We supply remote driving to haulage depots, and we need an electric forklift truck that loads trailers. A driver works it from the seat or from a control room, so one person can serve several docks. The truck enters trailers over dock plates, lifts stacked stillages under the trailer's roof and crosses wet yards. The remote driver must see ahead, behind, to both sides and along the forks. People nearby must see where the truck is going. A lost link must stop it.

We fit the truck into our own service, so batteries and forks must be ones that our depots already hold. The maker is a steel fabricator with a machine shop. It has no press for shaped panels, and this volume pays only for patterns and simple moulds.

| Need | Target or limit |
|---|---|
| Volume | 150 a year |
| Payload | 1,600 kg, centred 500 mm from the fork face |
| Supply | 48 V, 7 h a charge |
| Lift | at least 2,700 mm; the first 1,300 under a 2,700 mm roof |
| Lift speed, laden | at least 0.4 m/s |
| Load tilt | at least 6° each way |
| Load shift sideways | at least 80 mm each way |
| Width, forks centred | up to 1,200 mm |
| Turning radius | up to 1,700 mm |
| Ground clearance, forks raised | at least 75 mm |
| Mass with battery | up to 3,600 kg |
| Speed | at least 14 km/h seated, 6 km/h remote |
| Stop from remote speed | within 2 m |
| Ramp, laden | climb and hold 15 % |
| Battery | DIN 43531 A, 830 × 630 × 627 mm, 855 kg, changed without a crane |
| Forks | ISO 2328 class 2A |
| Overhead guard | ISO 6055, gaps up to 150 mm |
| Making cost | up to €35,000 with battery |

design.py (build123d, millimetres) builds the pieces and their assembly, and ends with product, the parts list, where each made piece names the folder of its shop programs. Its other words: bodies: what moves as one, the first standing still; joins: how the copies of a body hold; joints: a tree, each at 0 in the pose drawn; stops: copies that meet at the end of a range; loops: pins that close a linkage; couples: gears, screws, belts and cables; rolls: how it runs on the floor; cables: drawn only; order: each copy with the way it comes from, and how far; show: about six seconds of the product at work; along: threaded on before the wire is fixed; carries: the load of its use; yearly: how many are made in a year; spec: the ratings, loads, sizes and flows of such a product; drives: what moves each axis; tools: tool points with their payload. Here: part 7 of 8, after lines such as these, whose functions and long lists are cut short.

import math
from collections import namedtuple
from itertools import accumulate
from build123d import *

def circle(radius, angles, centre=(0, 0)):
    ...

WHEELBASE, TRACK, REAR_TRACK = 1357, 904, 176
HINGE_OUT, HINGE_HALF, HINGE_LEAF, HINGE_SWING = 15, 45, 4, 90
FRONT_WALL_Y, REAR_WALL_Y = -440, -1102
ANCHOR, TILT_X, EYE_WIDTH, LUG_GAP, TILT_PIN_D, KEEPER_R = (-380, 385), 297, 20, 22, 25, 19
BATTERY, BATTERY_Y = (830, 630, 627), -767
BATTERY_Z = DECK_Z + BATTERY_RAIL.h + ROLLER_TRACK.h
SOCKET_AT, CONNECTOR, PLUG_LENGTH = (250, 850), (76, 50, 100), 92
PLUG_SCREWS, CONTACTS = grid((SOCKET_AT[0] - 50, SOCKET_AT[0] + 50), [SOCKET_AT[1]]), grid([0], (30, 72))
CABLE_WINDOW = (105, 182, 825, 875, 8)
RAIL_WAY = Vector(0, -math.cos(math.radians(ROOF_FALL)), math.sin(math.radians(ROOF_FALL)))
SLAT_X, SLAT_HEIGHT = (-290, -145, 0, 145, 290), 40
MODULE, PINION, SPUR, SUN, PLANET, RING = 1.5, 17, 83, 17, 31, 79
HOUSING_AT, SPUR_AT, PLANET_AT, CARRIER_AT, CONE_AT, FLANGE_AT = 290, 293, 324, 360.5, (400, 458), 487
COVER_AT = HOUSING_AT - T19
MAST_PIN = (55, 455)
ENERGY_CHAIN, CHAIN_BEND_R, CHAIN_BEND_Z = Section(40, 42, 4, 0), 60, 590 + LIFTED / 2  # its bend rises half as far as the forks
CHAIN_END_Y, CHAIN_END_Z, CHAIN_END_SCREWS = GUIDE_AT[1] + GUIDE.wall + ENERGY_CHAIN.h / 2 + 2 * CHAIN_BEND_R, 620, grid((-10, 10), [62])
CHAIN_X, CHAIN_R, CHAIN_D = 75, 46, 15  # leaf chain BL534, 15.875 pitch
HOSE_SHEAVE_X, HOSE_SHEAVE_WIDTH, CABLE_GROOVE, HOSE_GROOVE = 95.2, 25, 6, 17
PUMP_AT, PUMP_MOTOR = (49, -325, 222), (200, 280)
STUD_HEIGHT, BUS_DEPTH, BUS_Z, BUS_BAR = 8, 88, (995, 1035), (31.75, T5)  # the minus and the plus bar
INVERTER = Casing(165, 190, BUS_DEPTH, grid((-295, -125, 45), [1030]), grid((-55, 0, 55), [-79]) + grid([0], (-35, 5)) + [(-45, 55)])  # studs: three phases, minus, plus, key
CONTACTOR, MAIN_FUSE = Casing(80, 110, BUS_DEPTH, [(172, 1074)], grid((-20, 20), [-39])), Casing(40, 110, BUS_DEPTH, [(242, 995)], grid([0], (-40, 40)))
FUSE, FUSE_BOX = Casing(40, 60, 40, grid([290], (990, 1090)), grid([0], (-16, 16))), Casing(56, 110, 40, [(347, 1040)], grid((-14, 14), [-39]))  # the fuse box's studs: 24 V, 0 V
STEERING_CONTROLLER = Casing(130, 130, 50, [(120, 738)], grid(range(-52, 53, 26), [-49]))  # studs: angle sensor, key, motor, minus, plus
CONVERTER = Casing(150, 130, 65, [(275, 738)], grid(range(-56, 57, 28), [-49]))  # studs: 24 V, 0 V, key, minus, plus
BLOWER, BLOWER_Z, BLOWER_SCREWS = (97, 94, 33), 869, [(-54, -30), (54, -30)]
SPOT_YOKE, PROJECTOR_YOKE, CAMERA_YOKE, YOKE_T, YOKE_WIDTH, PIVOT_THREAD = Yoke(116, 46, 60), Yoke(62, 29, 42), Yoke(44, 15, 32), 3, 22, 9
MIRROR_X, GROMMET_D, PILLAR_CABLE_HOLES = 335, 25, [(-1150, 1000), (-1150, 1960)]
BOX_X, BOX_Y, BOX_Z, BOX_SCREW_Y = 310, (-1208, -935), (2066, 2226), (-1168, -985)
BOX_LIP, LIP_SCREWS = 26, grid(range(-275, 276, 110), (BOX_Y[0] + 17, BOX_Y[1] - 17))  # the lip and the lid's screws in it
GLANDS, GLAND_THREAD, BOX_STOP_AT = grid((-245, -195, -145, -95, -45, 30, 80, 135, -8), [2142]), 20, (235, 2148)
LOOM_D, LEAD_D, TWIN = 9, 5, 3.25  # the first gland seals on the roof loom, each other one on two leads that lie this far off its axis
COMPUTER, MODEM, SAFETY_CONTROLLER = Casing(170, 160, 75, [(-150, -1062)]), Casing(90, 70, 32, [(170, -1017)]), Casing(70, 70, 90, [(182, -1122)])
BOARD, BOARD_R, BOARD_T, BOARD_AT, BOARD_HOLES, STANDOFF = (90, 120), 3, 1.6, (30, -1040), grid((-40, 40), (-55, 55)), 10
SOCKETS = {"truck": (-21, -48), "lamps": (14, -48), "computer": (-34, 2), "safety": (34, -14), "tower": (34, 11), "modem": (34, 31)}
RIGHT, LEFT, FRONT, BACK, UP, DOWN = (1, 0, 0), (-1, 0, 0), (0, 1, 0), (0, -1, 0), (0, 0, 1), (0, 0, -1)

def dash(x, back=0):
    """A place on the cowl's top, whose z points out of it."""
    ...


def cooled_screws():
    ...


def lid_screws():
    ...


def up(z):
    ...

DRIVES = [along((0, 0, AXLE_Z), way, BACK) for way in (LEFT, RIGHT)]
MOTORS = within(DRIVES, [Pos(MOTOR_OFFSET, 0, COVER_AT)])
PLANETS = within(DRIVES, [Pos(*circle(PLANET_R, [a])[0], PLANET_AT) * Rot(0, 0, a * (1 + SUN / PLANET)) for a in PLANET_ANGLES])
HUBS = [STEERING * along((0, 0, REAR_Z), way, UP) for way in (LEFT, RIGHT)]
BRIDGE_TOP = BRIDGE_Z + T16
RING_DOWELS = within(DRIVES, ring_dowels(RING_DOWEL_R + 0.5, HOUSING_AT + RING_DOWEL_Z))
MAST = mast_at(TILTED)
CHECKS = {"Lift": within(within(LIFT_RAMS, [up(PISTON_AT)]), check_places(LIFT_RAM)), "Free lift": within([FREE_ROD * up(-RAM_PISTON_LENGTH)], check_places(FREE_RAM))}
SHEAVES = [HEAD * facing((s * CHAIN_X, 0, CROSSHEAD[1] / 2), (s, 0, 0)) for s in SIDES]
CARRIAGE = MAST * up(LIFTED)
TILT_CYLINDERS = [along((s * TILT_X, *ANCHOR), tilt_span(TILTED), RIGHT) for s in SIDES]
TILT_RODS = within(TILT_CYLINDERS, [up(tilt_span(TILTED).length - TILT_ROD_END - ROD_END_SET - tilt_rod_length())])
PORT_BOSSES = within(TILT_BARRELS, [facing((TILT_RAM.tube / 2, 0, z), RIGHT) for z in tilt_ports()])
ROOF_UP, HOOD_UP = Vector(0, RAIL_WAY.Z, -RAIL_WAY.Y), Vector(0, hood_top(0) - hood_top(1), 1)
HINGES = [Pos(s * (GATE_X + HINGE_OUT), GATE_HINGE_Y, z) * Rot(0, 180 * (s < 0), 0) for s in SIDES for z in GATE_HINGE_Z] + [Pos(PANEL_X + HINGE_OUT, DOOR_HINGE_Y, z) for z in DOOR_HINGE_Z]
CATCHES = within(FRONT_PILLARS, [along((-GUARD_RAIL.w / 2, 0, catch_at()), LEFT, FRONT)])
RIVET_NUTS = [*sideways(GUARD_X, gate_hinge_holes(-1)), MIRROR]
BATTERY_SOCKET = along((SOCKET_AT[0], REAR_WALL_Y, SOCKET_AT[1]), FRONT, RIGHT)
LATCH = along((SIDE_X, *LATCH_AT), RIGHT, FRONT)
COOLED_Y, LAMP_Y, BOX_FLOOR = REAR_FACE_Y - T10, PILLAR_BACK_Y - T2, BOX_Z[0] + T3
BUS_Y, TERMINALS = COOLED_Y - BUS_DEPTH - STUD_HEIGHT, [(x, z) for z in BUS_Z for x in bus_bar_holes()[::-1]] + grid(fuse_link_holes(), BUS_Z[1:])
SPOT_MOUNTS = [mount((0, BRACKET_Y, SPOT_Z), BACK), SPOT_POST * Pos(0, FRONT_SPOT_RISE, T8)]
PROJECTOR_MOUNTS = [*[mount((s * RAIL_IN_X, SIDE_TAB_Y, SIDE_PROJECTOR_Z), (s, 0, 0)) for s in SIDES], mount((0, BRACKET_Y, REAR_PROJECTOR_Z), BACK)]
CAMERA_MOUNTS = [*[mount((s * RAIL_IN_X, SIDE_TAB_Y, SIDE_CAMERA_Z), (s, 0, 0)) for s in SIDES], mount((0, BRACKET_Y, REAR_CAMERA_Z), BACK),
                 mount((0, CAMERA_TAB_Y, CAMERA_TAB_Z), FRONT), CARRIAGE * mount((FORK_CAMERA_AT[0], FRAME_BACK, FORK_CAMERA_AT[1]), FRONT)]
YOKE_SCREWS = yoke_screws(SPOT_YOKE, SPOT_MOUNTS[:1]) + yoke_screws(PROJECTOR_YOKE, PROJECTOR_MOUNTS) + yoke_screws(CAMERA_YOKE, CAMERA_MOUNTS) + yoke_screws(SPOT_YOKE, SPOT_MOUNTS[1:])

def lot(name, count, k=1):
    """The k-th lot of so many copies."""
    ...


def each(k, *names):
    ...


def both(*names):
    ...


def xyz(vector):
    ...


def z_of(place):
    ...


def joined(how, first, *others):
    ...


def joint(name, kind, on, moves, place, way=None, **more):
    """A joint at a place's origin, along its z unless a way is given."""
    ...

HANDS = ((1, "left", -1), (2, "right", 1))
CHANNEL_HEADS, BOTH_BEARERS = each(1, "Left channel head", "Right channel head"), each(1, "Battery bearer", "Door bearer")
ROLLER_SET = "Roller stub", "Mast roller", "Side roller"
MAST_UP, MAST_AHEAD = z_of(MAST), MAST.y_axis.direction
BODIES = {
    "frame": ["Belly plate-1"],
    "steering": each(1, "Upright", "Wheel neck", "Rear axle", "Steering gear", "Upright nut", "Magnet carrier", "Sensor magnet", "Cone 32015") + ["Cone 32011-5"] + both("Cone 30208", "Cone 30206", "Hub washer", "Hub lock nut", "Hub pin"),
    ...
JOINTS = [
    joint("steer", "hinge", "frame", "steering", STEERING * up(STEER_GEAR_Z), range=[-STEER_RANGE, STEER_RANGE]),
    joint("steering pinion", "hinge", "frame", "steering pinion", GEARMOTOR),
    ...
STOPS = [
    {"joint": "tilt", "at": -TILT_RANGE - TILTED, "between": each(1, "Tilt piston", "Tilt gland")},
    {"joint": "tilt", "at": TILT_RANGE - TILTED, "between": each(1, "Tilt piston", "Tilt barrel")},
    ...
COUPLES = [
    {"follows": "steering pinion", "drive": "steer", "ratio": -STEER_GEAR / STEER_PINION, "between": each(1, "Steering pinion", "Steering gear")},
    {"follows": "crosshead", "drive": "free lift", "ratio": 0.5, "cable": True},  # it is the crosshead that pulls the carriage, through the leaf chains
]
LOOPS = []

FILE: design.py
for k, hand, s in HANDS:
    wheel, sun, rotor, rear, barrel, rod, sheave, hose_sheave, gate = (f"{hand} {part}" for part in ("wheel", "sun", "rotor", "rear wheel", "tilt barrel", "tilt rod", "sheave", "hose sheave", "gate"))
    BODIES |= {
        wheel: each(k, "Wheel shaft", "Planet carrier", "Preload shim", "Shaft end washer", "Shaft end bolt", "Pilot bearing outer ring", "Front rim", "Front tyre") + lot("Planet pin", 3, k) + lot("Cone 32011", 2, k) + lot("Front wheel bolt", 5, k),
        sun: each(k, "Sun shaft", "Spur wheel", "Sun shaft shim", "Sun bearing inner ring", "Pilot bearing inner ring"),
        rotor: each(k, "Drive motor rotor", "Motor pinion", "Pinion pin", "Brake disc"),
        rear: each(k, "Rear hub", "Hub seal", "Cup 30208", "Cup 30206", "Hub cap", "Rear rim", "Rear tyre") + lot("Rear wheel bolt", 5, k),
        barrel: each(k, "Base eye", "Tilt barrel", "Tilt gland", "Tilt gland O-ring") + each(k + 2, "Rod seal", "Wiper") + lot("Port boss", 2, k) + lot("Hose fitting", 2, k + 1),
        rod: each(k, "Tilt rod", "Tilt piston", "Tilt piston seal", "Rod end", "Rod end nut"),
        sheave: each(k, "Sheave", "Sheave bearing outer ring"),
        hose_sheave: each(k, "Hose sheave"),
        gate: each(k, "Gate plate", "Gate top tube", "Gate low tube", "Gate hoop", "Gate knob", "Gate striker") + lot("Gate half ring", 2, k) + lot("Hinge flap", 2, k) + lot("Gate flap screw", 6, k),
    }
    JOINTS += [
        joint(wheel, "hinge", "frame", wheel, DRIVES[k - 1] * up(TRACK / 2), RIGHT),
        joint(sun, "hinge", "frame", sun, DRIVES[k - 1] * up(SPUR_AT), RIGHT),
        joint(rotor, "hinge", "frame", rotor, MOTORS[k - 1], RIGHT),
        joint(rear, "hinge", "steering", rear, HUBS[k - 1] * up(REAR_TRACK / 2), RIGHT),
        joint(barrel, "hinge", "frame", barrel, TILT_CYLINDERS[k - 1], RIGHT),
        joint(rod, "slide", barrel, rod, TILT_RODS[k - 1]),
        joint(sheave, "hinge", "crosshead", sheave, SHEAVES[k - 1], RIGHT),
        joint(hose_sheave, "hinge", "crosshead", hose_sheave, SHEAVES[k - 1] * up(HOSE_SHEAVE_X - CHAIN_X + HOSE_SHEAVE_WIDTH / 2), RIGHT),
        joint(gate, "hinge", "frame", gate, HINGES[2 * k - 2], (0, 0, -s), range=[0, HINGE_SWING], holds_by=each(k, "Gate striker", "Gate catch")),
    ]
    STOPS.append({"joint": gate, "at": HINGE_SWING, "between": each(2 * k, "Hinge flap", "Hinge leaf")})
    LOOPS.append({"between": [rod, "outer mast"], "at": xyz((MAST * Pos(s * TILT_X, *MAST_PIN)).position), "axis": RIGHT})
    for n in range(3 * k - 2, 3 * k + 1):
        planet = f"planet {n}"
        BODIES[planet] = each(n, "Planet gear", "Needle bearing")
        JOINTS.append(joint(planet, "hinge", wheel, planet, PLANETS[n - 1], RIGHT))
        COUPLES.append({"follows": planet, "drive": wheel, "ratio": -RING / PLANET, "between": [f"Planet gear-{n}", f"Ring gear-{k}"], "planet": True})
    COUPLES += [
        {"follows": sun, "drive": wheel, "ratio": 1 + RING / SUN, "between": [f"Sun shaft-{k}", f"Planet gear-{3 * k}"], "planet": True},
        {"follows": rotor, "drive": sun, "ratio": -SPUR / PINION, "between": each(k, "Motor pinion", "Spur wheel")},
    ]

# Rated at the joint: the motors through their gearing, the cylinders at 16 MPa and at the relief valve's 20 MPa.
# Tilt and mast lift are each worked by a pair of cylinders, of which one is named; a cylinder's brake is its lock valve
DRIVE_LIST = [
    *[{"joint": f"{hand} wheel", "by": each(k, "Drive motor stator", "Drive motor rotor"), "rated": 460, "peak": 1360, "speed": 1116, "brake": True} for k, hand, _ in HANDS],
    {"joint": "steer", "by": each(1, "Steering motor", "Steering motor shaft"), "rated": 340, "peak": 850, "speed": 115},
    {"joint": "tilt", "by": each(1, "Tilt barrel", "Tilt rod"), "rated": 20000, "peak": 25000, "speed": 5, "brake": True},
    {"joint": "mast lift", "by": each(1, "Lift barrel", "Lift rod"), "rated": 25000, "peak": 31000, "speed": 490, "brake": True},
    {"joint": "free lift", "by": each(1, "Free lift barrel", "Free lift rod"), "rated": 30000, "peak": 38000, "speed": 490, "brake": True},
    {"joint": "sideshift", "by": each(1, "Sideshift cylinder", "Sideshift rod"), "rated": 23500, "peak": 29000, "speed": 100, "brake": True},
]

JOINS = [
    *joined("weld", "Belly plate-1", "Front bulkhead-1", "Rear bulkhead-1", *BOTH_BEARERS, *both("Axle plate", "Battery rail")),
    *joined("weld", "Front bulkhead-1", *BOTH_BEARERS, *both("Axle plate", "Anchor block"), "Left side frame-1", "Right side frame-1"),
    *joined("weld", "Rear bulkhead-1", *BOTH_BEARERS, *both("Battery guide", "Guard seat", "Cheek"), "Steering plate-1", "Left side frame-1", "Right side frame-1"),
    *[row for bearer in BOTH_BEARERS for row in joined("weld", bearer, *both("Battery rail"))],
    *joined("weld", "Axle tie-1", *both("Axle plate")),
    *joined("weld", "Steering plate-1", *both("Cheek")),
    *joined("weld", "Left side frame-1", *each(1, "Left fender", "Side panel", "Step sill", "Pillar gusset", "Guard seat")),
    *joined("weld", "Right side frame-1", *each(1, "Right fender", "Front panel", "Rear panel"), *each(2, "Step sill", "Pillar gusset", "Guard seat")),
    *joined("weld", "Axle plate-1", "Left fender-1"),
    *joined("weld", "Axle plate-2", "Right fender-1", "Door bearer-1"),
    *joined("weld", "Battery door-1", "Door panel-1"),
    *joined("weld", "Hood-1", *both("Seat rail")),
    *joined("weld", "Head beam-1", "Left rear pillar-1", "Right rear pillar-1", "Brow plate-1", *lot("Roof slat", len(SLAT_X))),
    *joined("weld", "Waist beam-1", "Left rear pillar-1", "Right rear pillar-1", *both("Cover bracket")),
    *joined("weld", "Front beam-1", *both("Roof rail"), *lot("Roof slat", len(SLAT_X)), "Spot post-1"),
    *joined("weld", "Brow plate-1", "Brow rim-1", "Camera tab-1"),
    *joined("weld", "Cowl-1", "Dash plate-1", *both("Front pillar")),
    *joined("weld", "Front pillar-1", "Grab handle-1"),
    *joined("weld", "Gate hoop-1", "Gate half ring-2", "Gate low tube-1"),
    *joined("weld", "Gate hoop-2", "Gate top tube-2"),
    *joined("weld", "Roof box-1", "Heat sink end-1", "Box end-1"),
    *joined("weld", "Wheel neck-1", "Upright-1", "Rear axle-1"),
    *joined("weld", "Mast foot-1", *both("Outer channel")),
    *joined("weld", "Inner tie-1", "Cylinder shelf-1"),
    *joined("weld", "Inner tie-2", "Cylinder collar-1"),
    *joined("weld", "Energy chain guide-1", "Guide arm-1", "Guide stay-1"),
    *joined("weld", "Guide arm-1", "Mast tie-3"),
    *joined("weld", "Guide stay-1", "Outer channel-1"),
    *joined("weld", "Hose bracket-1", "Mast tie-1"),
    *joined("weld", "Free lift barrel-1", "Free lift base-1", "Free lift neck-1"),
    *joined("weld", "Low bar-1", *both("Roller plate", "Chain lug")),
    *joined("weld", "Top bar-1", "Chain arm-1", *both("Roller plate")),
    *joined("weld", "Roller plate-1", "Wire arm-1"),
    *joined("weld", "Fork frame-1", "Lower frame bar-1", "Upper frame bar-1", *both("Sideshift lug")),
    *joined("weld", "Upper frame bar-1", "Hanger-1"),
    *joined("press", "Steering housing-1", "Cup 32015-1", "Cup 32011-5", "Upright seal-1"),
    *joined("press", "Upright-1", "Cone 32015-1", "Cone 32011-5", "Magnet carrier-1"),
    *joined("glue", "Magnet carrier-1", "Sensor magnet-1"),
    *joined("glue", "Crosshead-1", "Sheave axle-1"),
    *joined("weld", "Oil tank-1", "Tank fitting-1", "Return fitting-1"),
    *joined("press", "Battery socket-1", "Battery plug-1"),
    *joined("snap", "Filler cap-1", "Oil tank-1"),
    *joined("press", "Tank shelf-1", *both("Strap nut")),
    *joined("press", "Roof box-1", *lot("Standoff", 4), *lot("Kit nut", 6), *lot("Lid nut", len(LIP_SCREWS))),
    *joined("press", "Rear axle-1", *both("Hub pin")),
    *joined("crimp", "Front beam-1", "Rivet nut-9"),
    *joined("glue", "Rear band-1", "Counterweight-1", "Left red reflector-1", "Right red reflector-1", "Left white reflector-1", "Right white reflector-1"),
    *[[f"{lens}-{n}", f"{lamp}-{n}", "glue"] for lens, lamp, count in (("Signal lens", "Signal lamp", 2), ("Work lamp lens", "Work lamp", 2), ("Floor spot lens", "Floor spot", 2), ("Zone projector lens", "Zone projector", 3))
      for n in range(1, count + 1)],
    *joined("rests", "Floor mat-1", "Floor plate-1"),
    *joined("rests", "Tow pin-1", "Counterweight-1"),
    *joined("rests", "Battery-1", *both("Roller track")),
    *joined("rests", "Stillage-1", *both("Fork")),
    *joined("rests", "Stillage-2", "Stillage-1"),
    *joined("press", "Free lift gland-1", "Free lift wiper-1"),
]
for k, hand, s in HANDS:
    JOINS += [
        *joined("weld", f"{hand.title()} rear pillar-1", *each(k, "Rear foot", "Pillar cap", "Roof rail", "Rear pillar rib")),
        *joined("weld", f"Front pillar-{k}", *each(k, "Front foot", "Roof rail", "Front pillar rib", "Corner plate")),
        *joined("weld", f"Roof rail-{k}", *each(k, "Side tab", "Roof rail rib", "Corner plate")),
        *joined("weld", f"Gate top tube-{k}", *each(k, "Gate plate", "Gate striker"), f"Gate half ring-{2 * k - 1}"),
        *joined("weld", f"Gate low tube-{k}", *each(k, "Gate plate", "Gate striker"), f"Gate half ring-{2 * k}"),
        *joined("weld", *lot("Gate half ring", 2, k)),
        *joined("weld", *each(k, "Gate hoop", "Gate knob")),
        *joined("weld", f"Outer channel-{k}", *both("Mast tie"), *each(k, "Head gusset", "Pivot stub"), *lot("Tilt lug", 2, k)),
        *joined("weld", CHANNEL_HEADS[k - 1], "Mast tie-3", *each(k, "Outer channel", "Head gusset")),
        *joined("weld", f"Inner channel-{k}", *both("Inner tie"), "Top tie-1", *each(k, "Track bar", "Roller stub")),
        *joined("weld", f"Roller plate-{k}", *lot("Roller stub", 2, k + 1)),
        *joined("weld", f"Lift barrel-{k}", *each(k, "Lift base", "Lift neck")),
        *joined("weld", f"Tilt barrel-{k}", f"Base eye-{k}", *lot("Port boss", 2, k)),
        *joined("weld", f"Anchor block-{k}", f"Axle plate-{k}", *lot("Anchor lug", 2, k)),
        *joined("crimp", f"{hand.title()} rear pillar-1", *lot("Rivet nut", 4, k)),
        *joined("glue", f"Drive motor rotor-{k}", f"Motor pinion-{k}"),
        *joined("press", f"Gear housing-{k}", f"Wheel shaft seal-{k}", *lot("Cup 32011", 2, k), *lot("Cover dowel", 2, k), *lot("Ring dowel", 4, k)),
        *joined("press", f"Wheel shaft-{k}", *lot("Cone 32011", 2, k)),
        *joined("press", f"Planet carrier-{k}", f"Pilot bearing outer ring-{k}", *lot("Planet pin", 3, k)),
        *joined("press", *each(k, "Cheek", "Bridge dowel")),
        *joined("press", f"Sun shaft-{k}", f"Sun bearing inner ring-{k}"),
        *joined("press", f"Drive motor rotor-{k}", *each(k, "Pinion pin", "Brake disc")),
        *joined("press", f"Rear hub-{k}", *each(k, "Hub seal", "Cup 30208", "Cup 30206")),
        *joined("snap", *each(k, "Hub cap", "Rear hub")),
        *joined("press", f"Sheave-{k}", f"Sheave bearing outer ring-{k}"),
        *joined("press", f"Lift gland-{k}", f"Wiper-{k}"),
        *joined("press", f"Tilt gland-{k}", f"Wiper-{k + 2}"),
        *[[f"Planet gear-{n}", f"Needle bearing-{n}", "press"] for n in range(3 * k - 2, 3 * k + 1)],
        *[[tote, f"Stillage-{k}", "rests"] for tote in lot("Tote", 2, k)],
    ]


# Order of assembly


def fit(copies, way, travel):
    return {"put": [copies] if isinstance(copies, str) else copies, "from": xyz(Vector(way).normalized()), "travel": travel}


def lead(copies, *moves):
    return {"put": [copies] if isinstance(copies, str) else copies, "path": [xyz(move) for move in moves]}


def group(name, first, *later):
    return {"group": name, "steps": [{"put": [first] if isinstance(first, str) else first}, *later]}


def stretched(copy):
    return {"put": [copy], "in_place": "opened"}


def sides(travel, name, count=1, inward=False):
    """A piece's left copies from the left and its right ones from the right."""
    return [fit(lot(name, count, k), (-s if inward else s, 0, 0), travel) for k, _, s in HANDS]


def along_own(name, places, travel, first=1):
    return [fit(f"{name}-{n}", z_of(place), travel) for n, place in enumerate(places, first)]


def frame_steps():
    return [
        {"put": ["Belly plate-1"]},
        fit(BOTH_BEARERS, UP, 100),
        fit(["Front bulkhead-1", "Rear bulkhead-1"], UP, 200),
        fit(both("Battery rail", "Axle plate"), UP, 900),
        fit(both("Battery guide"), UP, 900),
        fit(both("Anchor block"), UP, 450),
        fit(lot("Anchor lug", 4), UP, 450),
        fit("Axle tie-1", UP, 450),
        fit(both("Guard seat", "Cheek"), BACK, 200),
        fit("Steering plate-1", BACK, 400),
        fit("Left fender-1", LEFT, 200),
        fit("Right fender-1", RIGHT, 200),
        fit("Left side frame-1", LEFT, 100),
        fit("Right side frame-1", RIGHT, 100),
        fit(both("Step sill", "Pillar gusset"), UP, 600),
        fit("Side panel-1", LEFT, 100),
        fit(["Front panel-1", "Rear panel-1"], RIGHT, 100),
    ]


def drive_unit_steps(k, hand, s):
    out, inward = Vector(s, 0, 0), Vector(-s, 0, 0)
    planets = range(3 * k - 2, 3 * k + 1)
    return [
        *[step for n in planets for step in [group(f"planet {n}", f"Planet gear-{n}", fit(f"Needle bearing-{n}", inward, 50))]],
        group(f"{hand} sun", f"Sun shaft-{k}",  # it stands on the anvil while its bearing is pressed on by the inner ring
              fit(f"Spur wheel-{k}", inward, 60),
              fit(f"Sun shaft shim-{k}", inward, 30),
              fit(each(k, "Sun bearing inner ring", "Sun bearing outer ring"), inward, 30)),
        group(f"{hand} gearbox", f"Gear housing-{k}",
              fit(each(2 * k, "Cone 32011", "Cup 32011"), out, 50),
              fit(f"Wheel shaft seal-{k}", out, 30),
              fit(f"Wheel shaft-{k}", out, 110),  # a sleeve through the open housing backs the outer cone
              fit(each(2 * k - 1, "Cone 32011", "Cup 32011"), inward, 150),  # the inner cone follows, with the shaft's flange on the anvil
              fit(f"Planet carrier-{k}", inward, 130),
              fit(f"Preload shim-{k}", inward, 100),
              fit(f"Shaft end washer-{k}", inward, 100),
              fit(f"Shaft end bolt-{k}", inward, 120),
              fit(each(k, "Pilot bearing inner ring", "Pilot bearing outer ring"), inward, 100),
              fit(f"Ring gear-{k}", inward, 90),
              *along_own("Ring dowel", RING_DOWELS[4 * k - 4:4 * k], 50, 4 * k - 3),
              *[fit(f"@planet {n}", inward, 90) for n in planets],
              fit(lot("Planet pin", 3, k), inward, 100),
              fit(lot("Cover dowel", 2, k), inward, 30),
              fit(f"@{hand} sun", inward, 90),
              fit(f"Gear cover-{k}", inward, 30),
              fit(lot("Gear cover screw", 6, k), inward, 40),
              fit(f"Oil plug-{k}", DOWN, 30),
              fit(f"Breather-{k}", UP, 30)),
        lead(f"@{hand} gearbox", inward * 170, (0, 450, 0)),
        fit(lot("Drive unit screw", 8, k), out, 200),
    ]


def motor_steps(k, hand, s):
    inward = Vector(-s, 0, 0)
    return [
        group(f"{hand} motor", each(k, "Drive motor stator", "Drive motor rotor"),
              fit(f"Motor pinion-{k}", -inward, 40),
              fit(f"Pinion pin-{k}", BACK, 170),
              stretched(f"Motor O-ring-{k}"),
              fit(each(k, "Brake magnet", "Brake disc"), inward, 40),
              fit(lot("Brake screw", 3, k), inward, 70)),
        lead(f"@{hand} motor", inward * 48, (0, 450, 0)),
        lead(lot("Drive motor screw", 4, k), inward * 265, (0, 0, -400)),
    ]


def rear_wheel_steps(k, hand, s):
    out = Vector(s, 0, 0)
    return [
        group(f"{hand} hub", f"Rear hub-{k}",
              fit(each(k, "Cone 30208", "Cup 30208"), -out, 50),
              fit(f"Hub seal-{k}", -out, 30),
              fit(each(k, "Cone 30206", "Cup 30206"), out, 50)),
        fit(f"@{hand} hub", out, 130),
        fit(f"Hub washer-{k}", out, 40),
        fit(f"Hub lock nut-{k}", out, 40),
        fit(f"Hub pin-{k}", FRONT, 100),
        fit(f"Hub cap-{k}", out, 40),
        fit(each(k, "Rear rim", "Rear tyre"), out, 130),
        fit(lot("Rear wheel bolt", 5, k), out, 90),
    ]


def steering_steps():
    return [
        group("upright", "Wheel neck-1", fit("Rear axle-1", RIGHT, 160), fit("Upright-1", UP, 50)),
        group("steering unit", "Steering housing-1",
              fit(each(1, "Cone 32015", "Cup 32015"), DOWN, 50),
              fit("Upright seal-1", DOWN, 30),
              fit("@upright", DOWN, 200),
              fit(each(5, "Cone 32011", "Cup 32011"), UP, 80),
              *[step for row in HANDS for step in rear_wheel_steps(*row)]),
        fit("@steering unit", DOWN, 500),
        fit(lot("Steering housing screw", 6), UP, 600),
        fit("Steering gear-1", UP, 450),
        fit("Upright nut-1", UP, 450),
        fit("Magnet carrier-1", UP, 450),
        fit("Sensor magnet-1", UP, 450),
        group("steering drive", "Steering bridge-1",
              fit(each(1, "Steering motor", "Steering motor shaft"), UP, 100),
              fit(lot("Steering motor screw", 4), UP, 280),
              *[fit(copy, DOWN, 50) for copy in each(1, "Steering pinion", "Pinion washer", "Pinion screw")],
              fit("Steering angle sensor-1", UP, 280),
              fit(both("Angle sensor screw"), UP, 280)),
        fit(both("Bridge dowel"), UP, 450),
        fit("@steering drive", UP, 450),
        fit(lot("Bridge screw", 4), UP, 400),
        fit("Gear guard-1", BACK, 150),
        fit(lot("Gear guard screw", 4), BACK, 150),
    ]


def gland_group(name, gland, seal, wiper, o_ring, way):
    return group(name, gland, stretched(seal), stretched(o_ring), fit(wiper, way, 20))


def tilt_cylinder_steps(k, hand, s):
    way = z_of(TILT_CYLINDERS[0])
    return [
        gland_group(f"{hand} tilt gland", f"Tilt gland-{k}", f"Rod seal-{k + 2}", f"Wiper-{k + 2}", f"Tilt gland O-ring-{k}", way),
        group(f"{hand} tilt rod", f"Tilt rod-{k}", fit(f"Tilt piston-{k}", -way, 50), stretched(f"Tilt piston seal-{k}")),
        group(f"{hand} tilt cylinder", f"Tilt barrel-{k}",
              fit(lot("Port boss", 2, k), z_of(PORT_BOSSES[0]), 30),
              fit(f"Base eye-{k}", -way, 30),
              fit(f"@{hand} tilt rod", way, 200),
              fit(f"@{hand} tilt gland", way, 300),
              fit(f"Rod end nut-{k}", way, 60),
              fit(f"Rod end-{k}", way, 50),
              fit(lot("Hose fitting", 2, k + 1), z_of(PORT_BOSSES[0]), 30)),
        fit(f"@{hand} tilt cylinder", UP, 450),
        lead(f"Tilt pin-{k}", (-60 * s, 0, 0), (0, 0, 400)),
        lead(f"Keeper screw-{k}", (-30 * s, 0, 0), (0, 0, 400)),
    ]


def ram_steps(name, k, seals):
    """A plunger cylinder: name is "Lift" or "Free lift"."""
    tag = f"{name.lower()} {k}"
    return [
        gland_group(f"{tag} gland", f"{name} gland-{k}", *seals, f"{name} gland O-ring-{k}", MAST_UP),
        group(f"{tag} rod", f"{name} rod-{k}", fit(f"{name} piston-{k}", -MAST_UP, 30), fit(f"{name} piston screw-{k}", -MAST_UP, 70),
              *along_own(f"{name} check valve", CHECKS[name][2 * k - 2:2 * k], 30, 2 * k - 1)),
        group(f"{tag} cylinder", f"{name} barrel-{k}",
              fit(f"{name} base-{k}", -MAST_UP, 30),
              fit(f"{name} neck-{k}", MAST_UP, 30),
              fit(f"@{tag} rod", MAST_UP, 1700),
              fit(f"@{tag} gland", MAST_UP, 400)),
    ]


def roller_steps(count, first):
    """The axles are welded on before the rings and the side rollers go onto them."""
    return [fit(lot(name, each_axle * count, first + k - 1), (s, 0, 0), 80) for name, each_axle in zip((*ROLLER_SET, "Side roller screw"), (1, 1, 1, 2)) for k, _, s in HANDS]


def mast_steps():
    rise, ahead = MAST_UP, MAST_AHEAD
    return [
        *[group(f"anchor {n}", f"Chain anchor-{n}", fit(f"Anchor lock nut-{n}", -rise, 80)) for n in range(1, 5)],
        group("stop", "Carriage stop-1", fit(both("Buffer"), -rise, 20)),
        group("carriage", "Low bar-1",
              fit(both("Roller plate", "Chain lug"), -ahead, 50),
              fit("Top bar-1", ahead, 80),
              fit("Wire arm-1", -ahead, 80),
              fit("Chain arm-1", LEFT, 80),
              *roller_steps(2, 2),
              *[fit(f"@anchor {n}", rise, 400) for n in (3, 4)],
              fit(lot("Anchor nut", 2, 2), -rise, 90),
              fit(both("Slide pad"), rise, 150),
              fit(both("Pad screw"), rise, 150),
              fit(both("Bearing strip"), ahead, 50),
              fit(lot("Strip screw", 4), ahead, 50),
              fit(each(1, "Sideshift cylinder", "Sideshift rod"), ahead, 100),
              fit(lot("Sideshift cylinder screw", 4), ahead, 80)),
        *ram_steps("Free lift", 1, each(1, "Free lift rod seal", "Free lift wiper")),
        group("crosshead", "Crosshead-1",
              fit("Sheave axle-1", RIGHT, 170),
              *[fit(f"Sheave spacer-{2 * k - 1}", (s, 0, 0), 90) for k, _, s in HANDS],
              *[step for k, hand, s in HANDS for step in (
                  group(f"{hand} sheave", f"Sheave-{k}", fit(each(k, "Sheave bearing inner ring", "Sheave bearing outer ring"), (s, 0, 0), 40)),
                  fit(f"@{hand} sheave", (s, 0, 0), 90),
                  fit(f"Sheave spacer-{2 * k}", (s, 0, 0), 60),
                  fit(f"Hose sheave-{k}", (s, 0, 0), 50))],
              *sides(40, "Sheave circlip")),
        group("inner mast", "Inner tie-1",
              fit(both("Inner channel"), ahead, 50),
              fit("Inner tie-2", -ahead, 50),
              fit("Top tie-1", rise, 50),
              fit(each(1, "Cylinder shelf", "Cylinder collar"), ahead, 200),
              *sides(80, "Track bar"),
              *roller_steps(1, 1),
              lead("@free lift 1 cylinder", rise * 700, ahead * 200),
              fit("Free lift foot screw-1", -rise, 80),
              lead(["Free lift fitting-1", "Bleed valve-3"], (20, 0, 0), ahead * 200),
              fit("Height encoder-2", ahead, 200),
              fit(lot("Mast sensor screw", 2, 2), ahead, 200),
              *[lead(f"@anchor {n}", rise * 80, ahead * 200) for n in (1, 2)],
              lead(both("Anchor nut"), rise * -50, ahead * 200),
              fit("@carriage", rise, 1800),
              fit("@crosshead", ahead, 250),
              fit("Chain guard-1", ahead, 250),
              fit(both("Crosshead screw"), rise, 850),
              fit("@stop", rise, 50),
              fit(lot("Carriage stop screw", 4), rise, 60)),
        *[step for k in (1, 2) for step in ram_steps("Lift", k, each(k, "Rod seal", "Wiper"))],
        group("mast", "Mast foot-1",
              fit(both("Outer channel"), rise, 50),
              fit(CHANNEL_HEADS, rise, 50),
              fit(lot("Mast tie", 3), -ahead, 150),
              fit(lot("Tilt lug", 4), -ahead, 150),
              *sides(50, "Head gusset"),
              *sides(50, "Pivot stub"),
              fit(each(1, "Hose bracket", "Guide arm"), -ahead, 150),
              fit("Guide stay-1", LEFT, 50),
              fit("Energy chain guide-1", LEFT, 150),
              fit("Energy chain-1", ahead, 200),
              stretched("Coax grommet-1"),
              fit(["Hose clamp-1", *both("Energy chain screw")], ahead, 200),
              fit(both("Hose clamp screw", "Energy chain nut"), -ahead, 120),
              *sides(50, "Pivot bush"),
              *[fit(f"@lift {k} cylinder", rise, 2000) for k in (1, 2)],
              fit(both("Cylinder foot screw"), -rise, 60),
              *[lead(each(k, "Hose fitting", "Bleed valve"), (-20 * s, 0, 0), ahead * -120) for k, _, s in HANDS],
              fit(each(1, "Height encoder", "Tilt angle sensor") + ["Tilt angle sensor-2"], -ahead, 120),
              lead(lot("Mast sensor screw", 2) + lot("Mast sensor screw", 2, 3) + lot("Mast sensor screw", 2, 4), rise * 60, ahead * -120),
              fit("Mast switch-1", rise, 80),
              lead("Mast switch nut-1", rise * -50, ahead * -120),
              fit("@inner mast", rise, 2000),
              fit(both("Rod head screw"), rise, 140),
              fit(both("Head roller"), ahead, 200),
              *sides(150, "Head roller bolt"),
              fit(both("Wear plug"), -ahead, 160),
              fit("Chain end bracket-1", LEFT, 80),
              fit(both("Chain end screw"), LEFT, 80)),
        fit("@mast", FRONT, 500),
        fit(both("Pivot cap"), FRONT, 200),
        fit(lot("Pivot cap screw", 4) + both("Pivot nipple"), FRONT, 200),
        *[fit(f"{name}-{k + 2}", (s, 0, 0), 300) for name in ("Tilt pin", "Keeper screw") for k, _, s in HANDS],
    ]


def swivel_group(name, carrier, unit, place, n):
    """A lamp or a camera is set in its yoke, with the n-th pair of screws."""
    return group(name, carrier, fit(unit, z_of(place), 100), *along_own("Yoke screw", YOKE_SCREWS[2 * n - 2:2 * n], 30, 2 * n - 1))


def camera_group(k):
    return swivel_group(f"camera {k}", f"Camera yoke-{k}", f"Camera-{k}", CAMERA_MOUNTS[k - 1], k + 4)


def fork_steps():
    rise, ahead = MAST_UP, MAST_AHEAD
    return [
        group("fork frame", "Fork frame-1", fit(["Lower frame bar-1", "Upper frame bar-1", *both("Sideshift lug")], -ahead, 80), fit("Hanger-1", -ahead, 80), fit(both("Hanger nipple"), rise, 40)),
        lead("@fork frame", rise * 45, ahead * 200),
        *sides(180, "Sideshift rod screw"),
        lead(both("Lower hook"), rise * -60, ahead * 150),
        fit(lot("Hook screw", 4), ahead, 60),
        *sides(350, "Fork"),
        lead(both("Fork latch pin", "Fork stop screw"), rise * 60, ahead * 150),
        fit("Camera post-1", LEFT, 150),
        lead(both("Camera post screw"), ahead * -35, (-150, 0, 0)),
        camera_group(5),
        fit("@camera 5", ahead, 150),
        lead("Stud nut-13", ahead * -30, (-150, 0, 0)),
    ]


def guard_steps():
    return [
        group("cowl", "Cowl-1", fit("Dash plate-1", LEFT, 900)),
        group("guard", "Head beam-1",
              fit("Left rear pillar-1", LEFT, 50),
              fit("Right rear pillar-1", RIGHT, 50),
              fit("Waist beam-1", BACK, 100),
              fit(both("Rear foot", "Cover bracket"), DOWN, 600),
              fit(both("Pillar cap"), UP, 50),
              fit("Brow plate-1", BACK, 250),
              fit(["Brow rim-1", "Camera tab-1"], BACK, 250),
              fit(both("Roof rail"), FRONT, 50),
              fit("Front beam-1", UP, 200),
              fit(lot("Roof slat", len(SLAT_X)), UP, 200),
              fit("Spot post-1", FRONT, 100),
              *sides(100, "Front pillar"),
              fit(both("Front foot"), DOWN, 50),
              *[step for name in ("Front pillar rib", "Roof rail rib", "Rear pillar rib", "Corner plate") for step in sides(60, name)],
              fit("@cowl", FRONT, 350),
              lead("Grab handle-1", (40, 0, 0), (0, 450, 0)),
              fit(both("Side tab"), UP, 250),
              *along_own("Rivet nut", RIVET_NUTS, 30),
              *[stretched(copy) for copy in both("Grommet")]),
        fit("@guard", UP, 700),
        lead(lot("Rear foot bolt", 4), (0, 0, 320), (0, -500, 0)),
        fit(each(1, "Front foot bolt") + each(3, "Front foot bolt"), UP, 1800),
        lead(each(2, "Front foot bolt") + each(4, "Front foot bolt"), (0, 0, 50), (0, -240, 0), (0, 0, 1800)),
        *[lead(lot("Front foot nut", 2, k), (0, 0, -70), (200 * s, 0, 0)) for k, _, s in HANDS],
    ]


def gate_steps(k, hand, s):
    out = Vector(s, 0, 0)
    return [
        group(f"{hand} gate", f"Gate plate-{k}",
              fit(each(k, "Gate top tube", "Gate low tube"), -out, 50),
              *[fit(half, -out, 50) for half in lot("Gate half ring", 2, k)],
              fit(f"Gate hoop-{k}", -out, 50),
              fit(f"Gate knob-{k}", -out, 50),
              fit(f"Gate striker-{k}", out, 50),
              fit(lot("Hinge leaf", 2, k) + lot("Hinge flap", 2, k), out, 50),
              fit(lot("Gate flap screw", 6, k), out, 50)),
        lead(f"Gate catch-{k}", z_of(CATCHES[0]) * 20, out * 150),
        lead(lot("Catch screw", 2, k), z_of(CATCHES[0]) * 80, out * 150),
        fit(f"@{hand} gate", out, 150),
        fit(lot("Gate leaf screw", 4, k), out, 80),
    ]


def kit_steps():
    return [
        group("lamps", "Lamp panel-1", fit(both("Signal lamp", "Signal lens", "Work lamp", "Work lamp lens"), BACK, 50), fit(lot("Stud nut", 4), FRONT, 30)),
        fit("@lamps", BACK, 400),
        fit(lot("Lamp panel screw", 4), BACK, 400),
        fit("Sensor bracket-1", BACK, 400),
        fit(both("Bracket screw"), BACK, 400),
        swivel_group("spot", "Spot yoke-1", each(1, "Floor spot", "Floor spot lens"), SPOT_MOUNTS[0], 1),
        swivel_group("front spot", "Spot yoke-2", each(2, "Floor spot", "Floor spot lens"), SPOT_MOUNTS[1], 10),
        *[swivel_group(f"projector {k}", f"Projector yoke-{k}", each(k, "Zone projector", "Zone projector lens"), place, k + 1) for k, place in enumerate(PROJECTOR_MOUNTS, 1)],
        *[camera_group(k) for k in range(1, 5)],
        *[fit(unit, BACK, 300) for unit in ("@spot", "@camera 3", "@projector 3")],
        lead([f"Stud nut-{n}" for n in (8, 11)], (0, 30, 0), (0, 0, -200), (0, -300, 0)),
        lead("Stud nut-5", (0, 16, 0), (82, 0, 0), (0, -300, 0)),
        lead("@front spot", z_of(SPOT_MOUNTS[1]) * 30, (0, 0, 400)),
        lead("Stud nut-16", z_of(SPOT_MOUNTS[1]) * -30, (0, 0, 400)),
        *[fit(f"@{unit} {k}", (s, 0, 0), 150) for unit in ("camera", "projector") for k, _, s in HANDS],
        *[lead([f"Stud nut-{k + 5}", f"Stud nut-{k + 8}"], (-30 * s, 0, 0), (0, 50, 0), (0, 0, 600)) for k, _, s in HANDS],
        lead("@camera 4", (0, 30, 0), (0, 0, -200), (0, -500, 0)),
        lead("Stud nut-12", (0, -25, 0), (0, 0, -200), (0, -500, 0)),
        fit(each(1, "Signal tower", "Green tower lens", "Amber tower lens", "Red tower lens"), ROOF_UP, 300),
        lead(both("Tower screw"), RAIL_WAY * 80, (0, 0, 300)),
        group("roof box", "Roof box-1",
              *[lead(lot("Lid nut", len(LIP_SCREWS))[k - 1::2], (0, 0, -15), (0, -40 * s, 0), (0, 0, 40)) for k, _, s in HANDS],
              fit("Heat sink end-1", LEFT, 50),
              fit("Box end-1", RIGHT, 50),
              fit("Box vent-1", DOWN, 20),
              fit([*lot("Standoff", 4), "Vent nut-1"], UP, 200),
              fit(lot("Kit nut", 6), DOWN, 20),
              fit(lot("Twin gland", len(GLANDS) - 1) + ["Cable gland-1", "Emergency stop button-2"], BACK, 60),
              lead(lot("Gland nut", len(GLANDS)) + ["Stop button nut-2"], (0, 60, 0), (0, 0, 150)),
              fit(each(1, "Heat sink", "Antenna"), LEFT, 60),
              fit(both("Heat sink screw"), LEFT, 60),
              fit("Antenna-2", RIGHT, 60),
              *[lead(f"Stud nut-{k + 13}", (-30 * s, 0, 0), (0, -40, 0), (0, 0, 200)) for k, _, s in HANDS],
              fit(each(1, "Computer", "Modem", "Safety controller", "Interface board"), UP, 200),
              fit(lot("Kit screw", 6) + lot("Board screw", 4), UP, 200)),
        fit("@roof box", UP, 100),
        fit(lot("Roof box screw", 4), UP, 400),
        fit("Lid gasket-1", UP, 250),
        fit("Box lid-1", UP, 250),
        fit(lot("Lid screw", len(lid_screws())), UP, 250),
    ]


DASH_UP = z_of(dash(0))
ORDER = [
    *frame_steps(),
    fit(["Battery stop-1", "Roller track-2"], UP, 900),
    lead("Roller track-1", (0, 0, 40), (0, 40, 0), (0, 0, 900)),
    fit(lot("Battery stop screw", 2) + lot("Roller track screw", 4), UP, 900),
    *[step for make in (drive_unit_steps, motor_steps) for row in HANDS for step in make(*row)],
    *steering_steps(),
    lead("Valve block-1", (0, 0, 20), (-15, 0, 0), (0, 0, 900)),
    lead(each(1, "Pump motor", "Gear pump"), (0, 0, 20), (12, 0, 0), (0, 0, 900)),
    fit(lot("Pump screw", 4) + both("Valve screw"), UP, 900),
    fit("Return filter-1", UP, 900),
    lead(both("Filter screw"), (30, 0, 0), (0, 0, 700)),
    *[step for row in HANDS for step in tilt_cylinder_steps(*row)],
    group("shelf", "Tank shelf-1", fit(both("Strap nut"), DOWN, 20)),
    fit("@shelf", UP, 700),
    lead(lot("Shelf screw", 2), (0, 30, 0), (0, 0, 700)),
    lead(lot("Shelf screw", 2, 2), (0, -30, 0), (0, 0, 700)),
    group("tank", "Oil tank-1", fit(each(1, "Tank fitting", "Return fitting"), DOWN, 40), fit("Filler cap-1", UP, 100)),
    fit("@tank", UP, 700),
    fit("Tank strap-1", UP, 700),
    fit(both("Strap screw"), UP, 700),
    fit("Floor plate-1", UP, 500),
    fit(lot("Floor screw", 4) + both("Pedal"), UP, 500),
    fit(lot("Pedal screw", 4), UP, 500),
    fit("Floor mat-1", UP, 500),
    group("minus bar", "Bus bar-1", fit("Terminal bolt-1", BACK, 30), fit("Terminal nut-1", FRONT, 30)),
    group("controllers", "Cooling plate-1",
          fit(lot("Inverter", 3) + lot("Blower", 3) + each(1, "Converter", "Steering controller", "Line contactor", "Main fuse", "Steering fuse", "Control fuse", "Fuse box"), BACK, 50),
          fit(lot("Controller screw", len(cooled_screws())) + lot("Blower screw", 6), BACK, 120),
          fit("@minus bar", BACK, 50),
          fit(["Bus bar-2", "Fuse link-1"], BACK, 50),
          fit(lot("Terminal bolt", len(TERMINALS))[1:], BACK, 50)),
    fit("@controllers", UP, 400),
    fit(lot("Cooling plate screw", 4), BACK, 400),
    lead("Battery socket-1", (0, 30, 0), (0, 0, 400)),
    lead(both("Plug screw"), (0, 80, 0), (0, 0, 400)),
    fit("Counterweight-1", BACK, 500),
    lead(lot("Counterweight bolt", 4), (0, 90, 0), (0, 0, 1000)),
    fit("Left hood side-1", UP, 800),
    *[lead(lot(name, 3), (100, 0, 0), (0, 0, 800)) for name in ("Cover washer", "Hood side screw")],
    *guard_steps(),
    fit("Rear band-1", BACK, 60),
    fit(["Left red reflector-1", "Right red reflector-1", "Left white reflector-1", "Right white reflector-1"], BACK, 70),
    fit("Rear cover-1", BACK, 320),
    fit(lot("Cover washer", 2, 4), BACK, 320),
    fit(both("Rear cover screw"), BACK, 320),
    group("tow pin", "Tow pin-1", fit("Tow knob-1", UP, 20)),
    fit("@tow pin", UP, 400),
    group("hood", "Hood-1", fit(both("Seat rail"), UP, 400), stretched("Grommet-3")),
    lead("@hood", (0, 0, 450), (0, 140, 0), (1100, 0, 0)),
    lead(lot("Hood screw", 6), (0, 40, 0), (700, 0, 0)),
    lead(each(1, "Seat", "Armrest"), (0, 0, 40), (900, 0, 0)),
    *[lead(lot("Seat screw", 2, k), (30 * s, 0, 0), (150 * s, 0, 30), (650 * s, 0, 0)) for k, _, s in HANDS],
    lead(each(1, "Steering column", "Steering wheel", "Display", "Emergency stop button"), DASH_UP * 60, (0, 700, 0)),
    lead(["Stop button nut-1", "Horn-1"], DASH_UP * -120, (0, -120, 0), (900, 0, 0)),
    lead(lot("Dash screw", 6), DASH_UP * 30, (0, 400, 0)),
    lead("Mirror-1", ROOF_UP * -25, (0, 600, 0)),
    *mast_steps(),
    *[step for k, _, s in HANDS for step in (fit(each(k, "Front rim", "Front tyre"), (s, 0, 0), 200), fit(lot("Front wheel bolt", 5, k), (s, 0, 0), 100))],
    *fork_steps(),
    fit("Battery-1", RIGHT, 1000),
    fit("Battery plug-1", RIGHT, 350),
    lead("Battery stop-2", (0, 0, 20), (150, 0, 0)),
    lead(lot("Battery stop screw", 2, 2), (0, 0, 60), (150, 0, 0)),
    group("battery door", "Battery door-1",
          fit("Door panel-1", RIGHT, 50),
          fit("Right hood side-1", LEFT, 50),
          *[fit(lot(name, 3, 2), LEFT, 90) for name in ("Cover washer", "Hood side screw")],
          fit(both("Door hinge leaf", "Door hinge flap"), RIGHT, 50),
          fit(lot("Door flap screw", 6), RIGHT, 50)),
    fit("@battery door", RIGHT, 150),
    fit(lot("Door leaf screw", 4), RIGHT, 60),
    {**lead(each(1, "Latch housing", "Latch cam"), (-17, 0, 0), (0, 0, -400)), "turn": {"at": xyz(LATCH.position), "axis": RIGHT, "angle": 90}},
    *[step for row in HANDS for step in gate_steps(*row)],
    *kit_steps(),
    *[step for k in (1, 2) for step in (fit(f"Stillage-{k}", MAST_AHEAD, 1200), fit(lot("Tote", 2, k), MAST_UP, 1500))],
]


# Cables, hoses and chains


def lay(d, finish, *runs):
    """A cable from runs of (body, corner, corner, ...); it rounds each corner at about four diameters."""
    bodies, corners = zip(*[(body, Vector(p)) for body, *points in runs for p in points])
    legs = [b - a for a, b in zip(corners, corners[1:])]
    needs = [0, *[3.8 * d * math.tan(math.radians(a.get_angle(b)) / 2) for a, b in zip(legs, legs[1:])], 0]
    room = [min(1, (leg.length - 1) / max(a + b, 1e-6)) for leg, a, b in zip(legs, needs, needs[1:])]
    backs = [0, *[need * min(before, after) for need, before, after in zip(needs[1:], room, room[1:])], 0]
    through = []
    for k, leg in enumerate(legs):
        way = leg.normalized()
        ends = [(bodies[k], corners[k] + way * backs[k]), (bodies[k + 1], corners[k + 1] - way * backs[k + 1])]
        through += [[body, [round(v, 1) for v in point], xyz(way)] for body, point in ends]
    return {"d": d, "finish": finish, "through": through}


def cable(d, *corners, finish="black rubber"):
    return lay(d, finish, ("frame", *corners))


def spliced(first, *runs):
    """A cable that goes on through these further lists of points."""
    return first | {"through": [point for run in (first["through"], *runs) for point in run]}


def on(place, *points):
    return [(place * Pos(*p)).position for p in points]


def out_of(place, face, straight):
    """Two corners that leave a face along a place's z."""
    return on(place, (0, 0, face), (0, 0, face + straight))


def face_of(unit, u, v, n=0):
    """A point on the face of a unit on the cooling plate."""
    x, z = unit.places[n]
    return Vector(x + u, COOLED_Y - unit.depth, z + v)


def stud_of(unit, k, n=0):
    return face_of(unit, *unit.studs[k], n) - Vector(0, STUD_HEIGHT, 0)


def terminal(k):
    """The head of a bus bar's bolt."""
    return Vector(TERMINALS[k][0], BUS_Y - BUS_BAR[1] - 5.3, TERMINALS[k][1])


def link(d, start, end, y, rise=0, finish="black rubber"):
    """From terminal to terminal behind the controllers."""
    return cable(d, start, (start.X, y, start.Z + rise), (end.X, y, end.Z + rise), end, finish=finish)


def trunk(lane, start, turn_y):
    """The way of one cable of the loom: from a controller along the battery's left side to the front compartment."""
    high, low, stagger = 672 + 12 * lane, 184 + 12 * lane, 5 * lane
    return [start, (start.X, LOOM_Y, start.Z), (start.X, LOOM_Y, high), (LOOM_X, LOOM_Y, high), (LOOM_X, stagger - 1075, high), (LOOM_X, stagger - 570, low), (LOOM_X, turn_y, low)], low

def socket(name, rise=0):
    return Vector(BOARD_AT[0] + SOCKETS[name][0], BOARD_AT[1] + SOCKETS[name][1], BOX_Z[0] + STANDOFF + BOARD_T + rise)


def from_roof_box(gland, source, back, hole=0):
    """From the computer, the safety controller or a socket of the board out through a gland, or through its left (-1) or right (1) hole."""
    x, z = GLANDS[gland][0] + hole * TWIN, GLANDS[gland][1]
    if source == "computer":
        top = Vector(min(max(x, -225), -75), -1100, BOX_FLOOR + COMPUTER.depth)
        inside = [top, top + Vector(0, 0, 40), (x, -1140, z + 42), (x, -1170, z)]
    elif source == "safety":
        top = SAFETY_TOP + Vector(-25, 6 * hole - gland, 0)
        inside = [top, top + Vector(0, 0, 45), (x, top.Y, top.Z + 45), (x, -1170, z)]
    else:
        inside = [socket(source, 12), socket(source, 105), (x, -1125, z + 42), (x, -1165, z)]
    return [*inside, (x, back, z)]


def down_the_pillar(dy, dz, end):
    """From behind the roof box through the left rear pillar, that far off the grommets' middle, to a unit on the cooling plate."""
    low, high = ((y + dy, z + dz) for y, z in PILLAR_CABLE_HOLES)
    return [(-330, dy - 1275, 2052 + dz), (-330, high[0], 2052 + dz), (-370, *high), (-468, *high), (-468, *low), (-386, *low), (-386, dy - 1250, end.Z), (end.X, dy - 1250, end.Z), end]


def camera_lead(place, way):
    """Two corners that end on a camera's side, over the yoke's ear."""
    return on(place, *[(way * (CAMERA_YOKE.span / 2 + out), 15, 8) for out in (32, 0)])


def projector_lead(place, way):
    return on(place, *[(way * (PROJECTOR_YOKE.span / 2 + out), 0, 50) for out in (32, 0)])


def chain_bend(x):
    """The energy chain's points from the foot of its hanging run, round its bend and up to the carriage."""
    bend = [["outer mast", xyz(*on(MAST, (x, CHAIN_END_Y - CHAIN_BEND_R + y, CHAIN_BEND_Z + z))), xyz((MAST_UP * y - MAST_AHEAD * z) / CHAIN_BEND_R)] for y, z in circle(CHAIN_BEND_R, range(180, 361, 45))]
    return bend + [["carriage", xyz(*on(CARRIAGE, (x, CHAIN_END_Y, CHAIN_END_Z))), xyz(MAST_UP)]]


LOOM_X, LOOM_Y, ORANGE, RED = -423, -1255, "orange rubber", "red rubber"
SIGNAL_PLUGS = [face_of(INVERTER, 27, 40, n) for n in range(3)]
SAFETY_TOP = Vector(*SAFETY_CONTROLLER.places[0], BOX_FLOOR + SAFETY_CONTROLLER.depth)
MINUS_OUT, PLUS_OUT = on(BATTERY_SOCKET, *[(-CONNECTOR[0] / 2, *contact) for contact in CONTACTS[::-1]])
MINUS_IN, PLUS_IN = Vector(TERMINALS[0][0], BUS_Y - 2, BUS_Z[0] - BUS_BAR[0] / 2), stud_of(MAIN_FUSE, 0) - Vector(0, 10, 0)
MINUS_X, PLUS_X = CABLE_WINDOW[0] + 18, CABLE_WINDOW[0] + 45

# 48 V rail, 520 A with all motors at their rating: battery 625 Ah, 640 A connector, 120 mm2 cables, 600 A main fuse, fuse link. From the link, ahead of the contactor,
#   the 15 A control fuse feeds the converter (12 A) and the 63 A steering fuse the steering controller (70 A peak), so the truck steers through every stop;
#   behind the 800 A line contactor the bus bars feed the three inverters (450 A peak).
#   The key line runs from the control fuse to the display's key switch and back to the key studs of converter, steering controller and inverters:
#   it starts them and precharges the inverters, and the contactor closes only when they report their charge.
#   The left inverter feeds the pump motor and the valve coils, the middle one the left drive motor and its brake, the right one the right motor and brake;
#   each runs its blower and reads its motor's encoder and thermistor through its signal cable. The steering controller feeds the gearmotor and reads the angle sensor.
# 24 V rail, 20 A out and back between the converter and the fuse box, where CAN meets too: 5 A the controllers' logic and blowers, 3 A the dash loom (display, horn, hand wheel, pedals),
#   2 A the seat, 2 A the mast's encoders and switch, 10 A the roof loom to the interface board. The mast switch's two channels go on through these looms to the safety controller.
#   The board feeds computer, modem and safety controller, and switches work lamps, spots, zone projectors, left, right and stop lights and the tower's three colours each by itself.
#   The cameras take their power over their coax from the computer.
# Stops: both buttons, with two contacts each, and the modem, with the remote driver's stop and the link's heartbeat, have their own cables to the safety controller.
#   It has one cable to the contactor, for the coil and the mirror contact, and one to the inverters, for the stop request and safe torque off.
#   Every stop is of category 1 (safe stop 1): pump and valves stop at once, and the drive motors ramp down at 1.5 m/s2, or at 0.3 m/s2 from creep speed.
#   At standstill, after 3.2 s, or if the encoders show that the ramp isn't kept, torque and contactor drop and the brakes close.
#   The brakes alone, as when the supply fails, give 0.18 g laden: they hold 18 % of slope, and the rear wheels stay down to 0.25 g travelling and 0.2 g at 500 of lift.
# Limits, kept from the height encoders and both tilt sensors, with the mast switch as the second channel for height:
#   If the tilt sensors differ by over 1 degree, lifting and forward tilt stop.
#   16 km/h from the seat and 7 km/h from afar, only up to 300 of lift and with the mast not leaning forward; else the truck creeps at 0.5 m/s, and at 0.2 m/s with the inner mast raised.
#   Above 1000 of lift the mast tilts forward no more than 2 degrees, and a mast that leans further doesn't lift past 1000.
#   The pump slows to a third for the last 60 of each stage of the lift.
# The ties and sleeves that hold looms and hoses to frame and mast, the cables' lugs and the hoses' clips are left out
CABLES = [
    *[cable(20, (x, -880, BATTERY_Z + BATTERY[2] - 31), (x, -880, SOCKET_AT[1]), (x, REAR_WALL_Y + CONNECTOR[2], SOCKET_AT[1]), finish=finish) for x, finish in ((SOCKET_AT[0] + 85, RED), (SOCKET_AT[0] + 112, "black rubber"))],
    cable(20, PLUS_OUT, (PLUS_X, PLUS_OUT.Y, PLUS_OUT.Z), (PLUS_X, PLUS_IN.Y, PLUS_OUT.Z), PLUS_IN, finish=RED),
    cable(20, MINUS_OUT, (MINUS_X, MINUS_OUT.Y, MINUS_OUT.Z), (MINUS_X, MINUS_IN.Y, MINUS_OUT.Z), MINUS_IN),
    link(8, terminal(8), stud_of(FUSE, 1), -1275, finish=RED),
    link(8, stud_of(FUSE, 0), stud_of(STEERING_CONTROLLER, 4), -1250, finish=RED),
    link(6, terminal(9), stud_of(FUSE, 0, 1), -1256, finish=RED),
    link(6, stud_of(FUSE, 1, 1), stud_of(CONVERTER, 4), -1228, finish=RED),
    link(8, terminal(1), stud_of(STEERING_CONTROLLER, 3), -1256),
    link(6, terminal(0), stud_of(CONVERTER, 3), -1256),
    link(6, stud_of(CONVERTER, 0), stud_of(FUSE_BOX, 0), -1238, finish=RED),
    link(6, stud_of(CONVERTER, 1), stud_of(FUSE_BOX, 1), -1238),
    link(4, stud_of(CONVERTER, 2), stud_of(STEERING_CONTROLLER, 1), -1217, finish=RED),
    link(4, stud_of(STEERING_CONTROLLER, 1), stud_of(INVERTER, 5, 2), -1228, finish=RED),
    *[link(4, stud_of(INVERTER, 5, n), stud_of(INVERTER, 5, n + 1), -1240, finish=RED) for n in (0, 1)],
    link(6, face_of(FUSE_BOX, -15, 20), SIGNAL_PLUGS[2] + Vector(20, 0, 0), -1242),
    link(5, face_of(STEERING_CONTROLLER, -40, 50), SIGNAL_PLUGS[2] + Vector(-12, 0, 0), -1242),
    *[link(5, SIGNAL_PLUGS[n], SIGNAL_PLUGS[n + 1], -1234) for n in (0, 1)],
    *[cable(3, (x + 28, COOLED_Y - 60, z - INVERTER.height / 2), (x + 28, COOLED_Y - 60, BLOWER_Z + 34), (x + 28, COOLED_Y - BLOWER[2], BLOWER_Z + 34)) for x, z in INVERTER.places],
    cable(10, stud_of(STEERING_CONTROLLER, 2), (STEERING_CONTROLLER.places[0][0], 46 - WHEELBASE, stud_of(STEERING_CONTROLLER, 2).Z)),
    cable(5, stud_of(STEERING_CONTROLLER, 0), stud_of(STEERING_CONTROLLER, 0) - Vector(0, 30, 0), (30, -1255, 656), (0, -WHEELBASE, 656), (0, -WHEELBASE, BRIDGE_TOP + 22)),
]
for phase in range(3):
    way, z = trunk(3 - phase, stud_of(INVERTER, phase, 2), -345)
    CABLES.append(cable(11, *way, (-300, -345, z), (-300, -208, z), (-60, -208, z), (60, -178, z), (COVER_AT - 150, -178, z), finish=ORANGE))
    way, z = trunk(6 - phase, stud_of(INVERTER, phase, 1), -345)
    CABLES.append(cable(11, *way, (-300, -345, z), (-300, -180, z), (150 - COVER_AT - 100, -180, z), finish=ORANGE))
    way, z = trunk(12 - phase, stud_of(INVERTER, phase, 0), -360)
    CABLES.append(cable(11, *way, (-305, -360, z), (-250, -352 + 24 * phase, 330), (PUMP_AT[0] - 200, -352 + 24 * phase, 330), finish=ORANGE))

right_signals, left_signals, pump_signals = (trunk(lane, SIGNAL_PLUGS[n], -345) for lane, n in ((0, 2), (7, 1), (8, 0)))
dash_loom, mast_loom = (trunk(9, face_of(FUSE_BOX, dx, 0), y) for dx, y in ((-15, -300), (15, -312)))
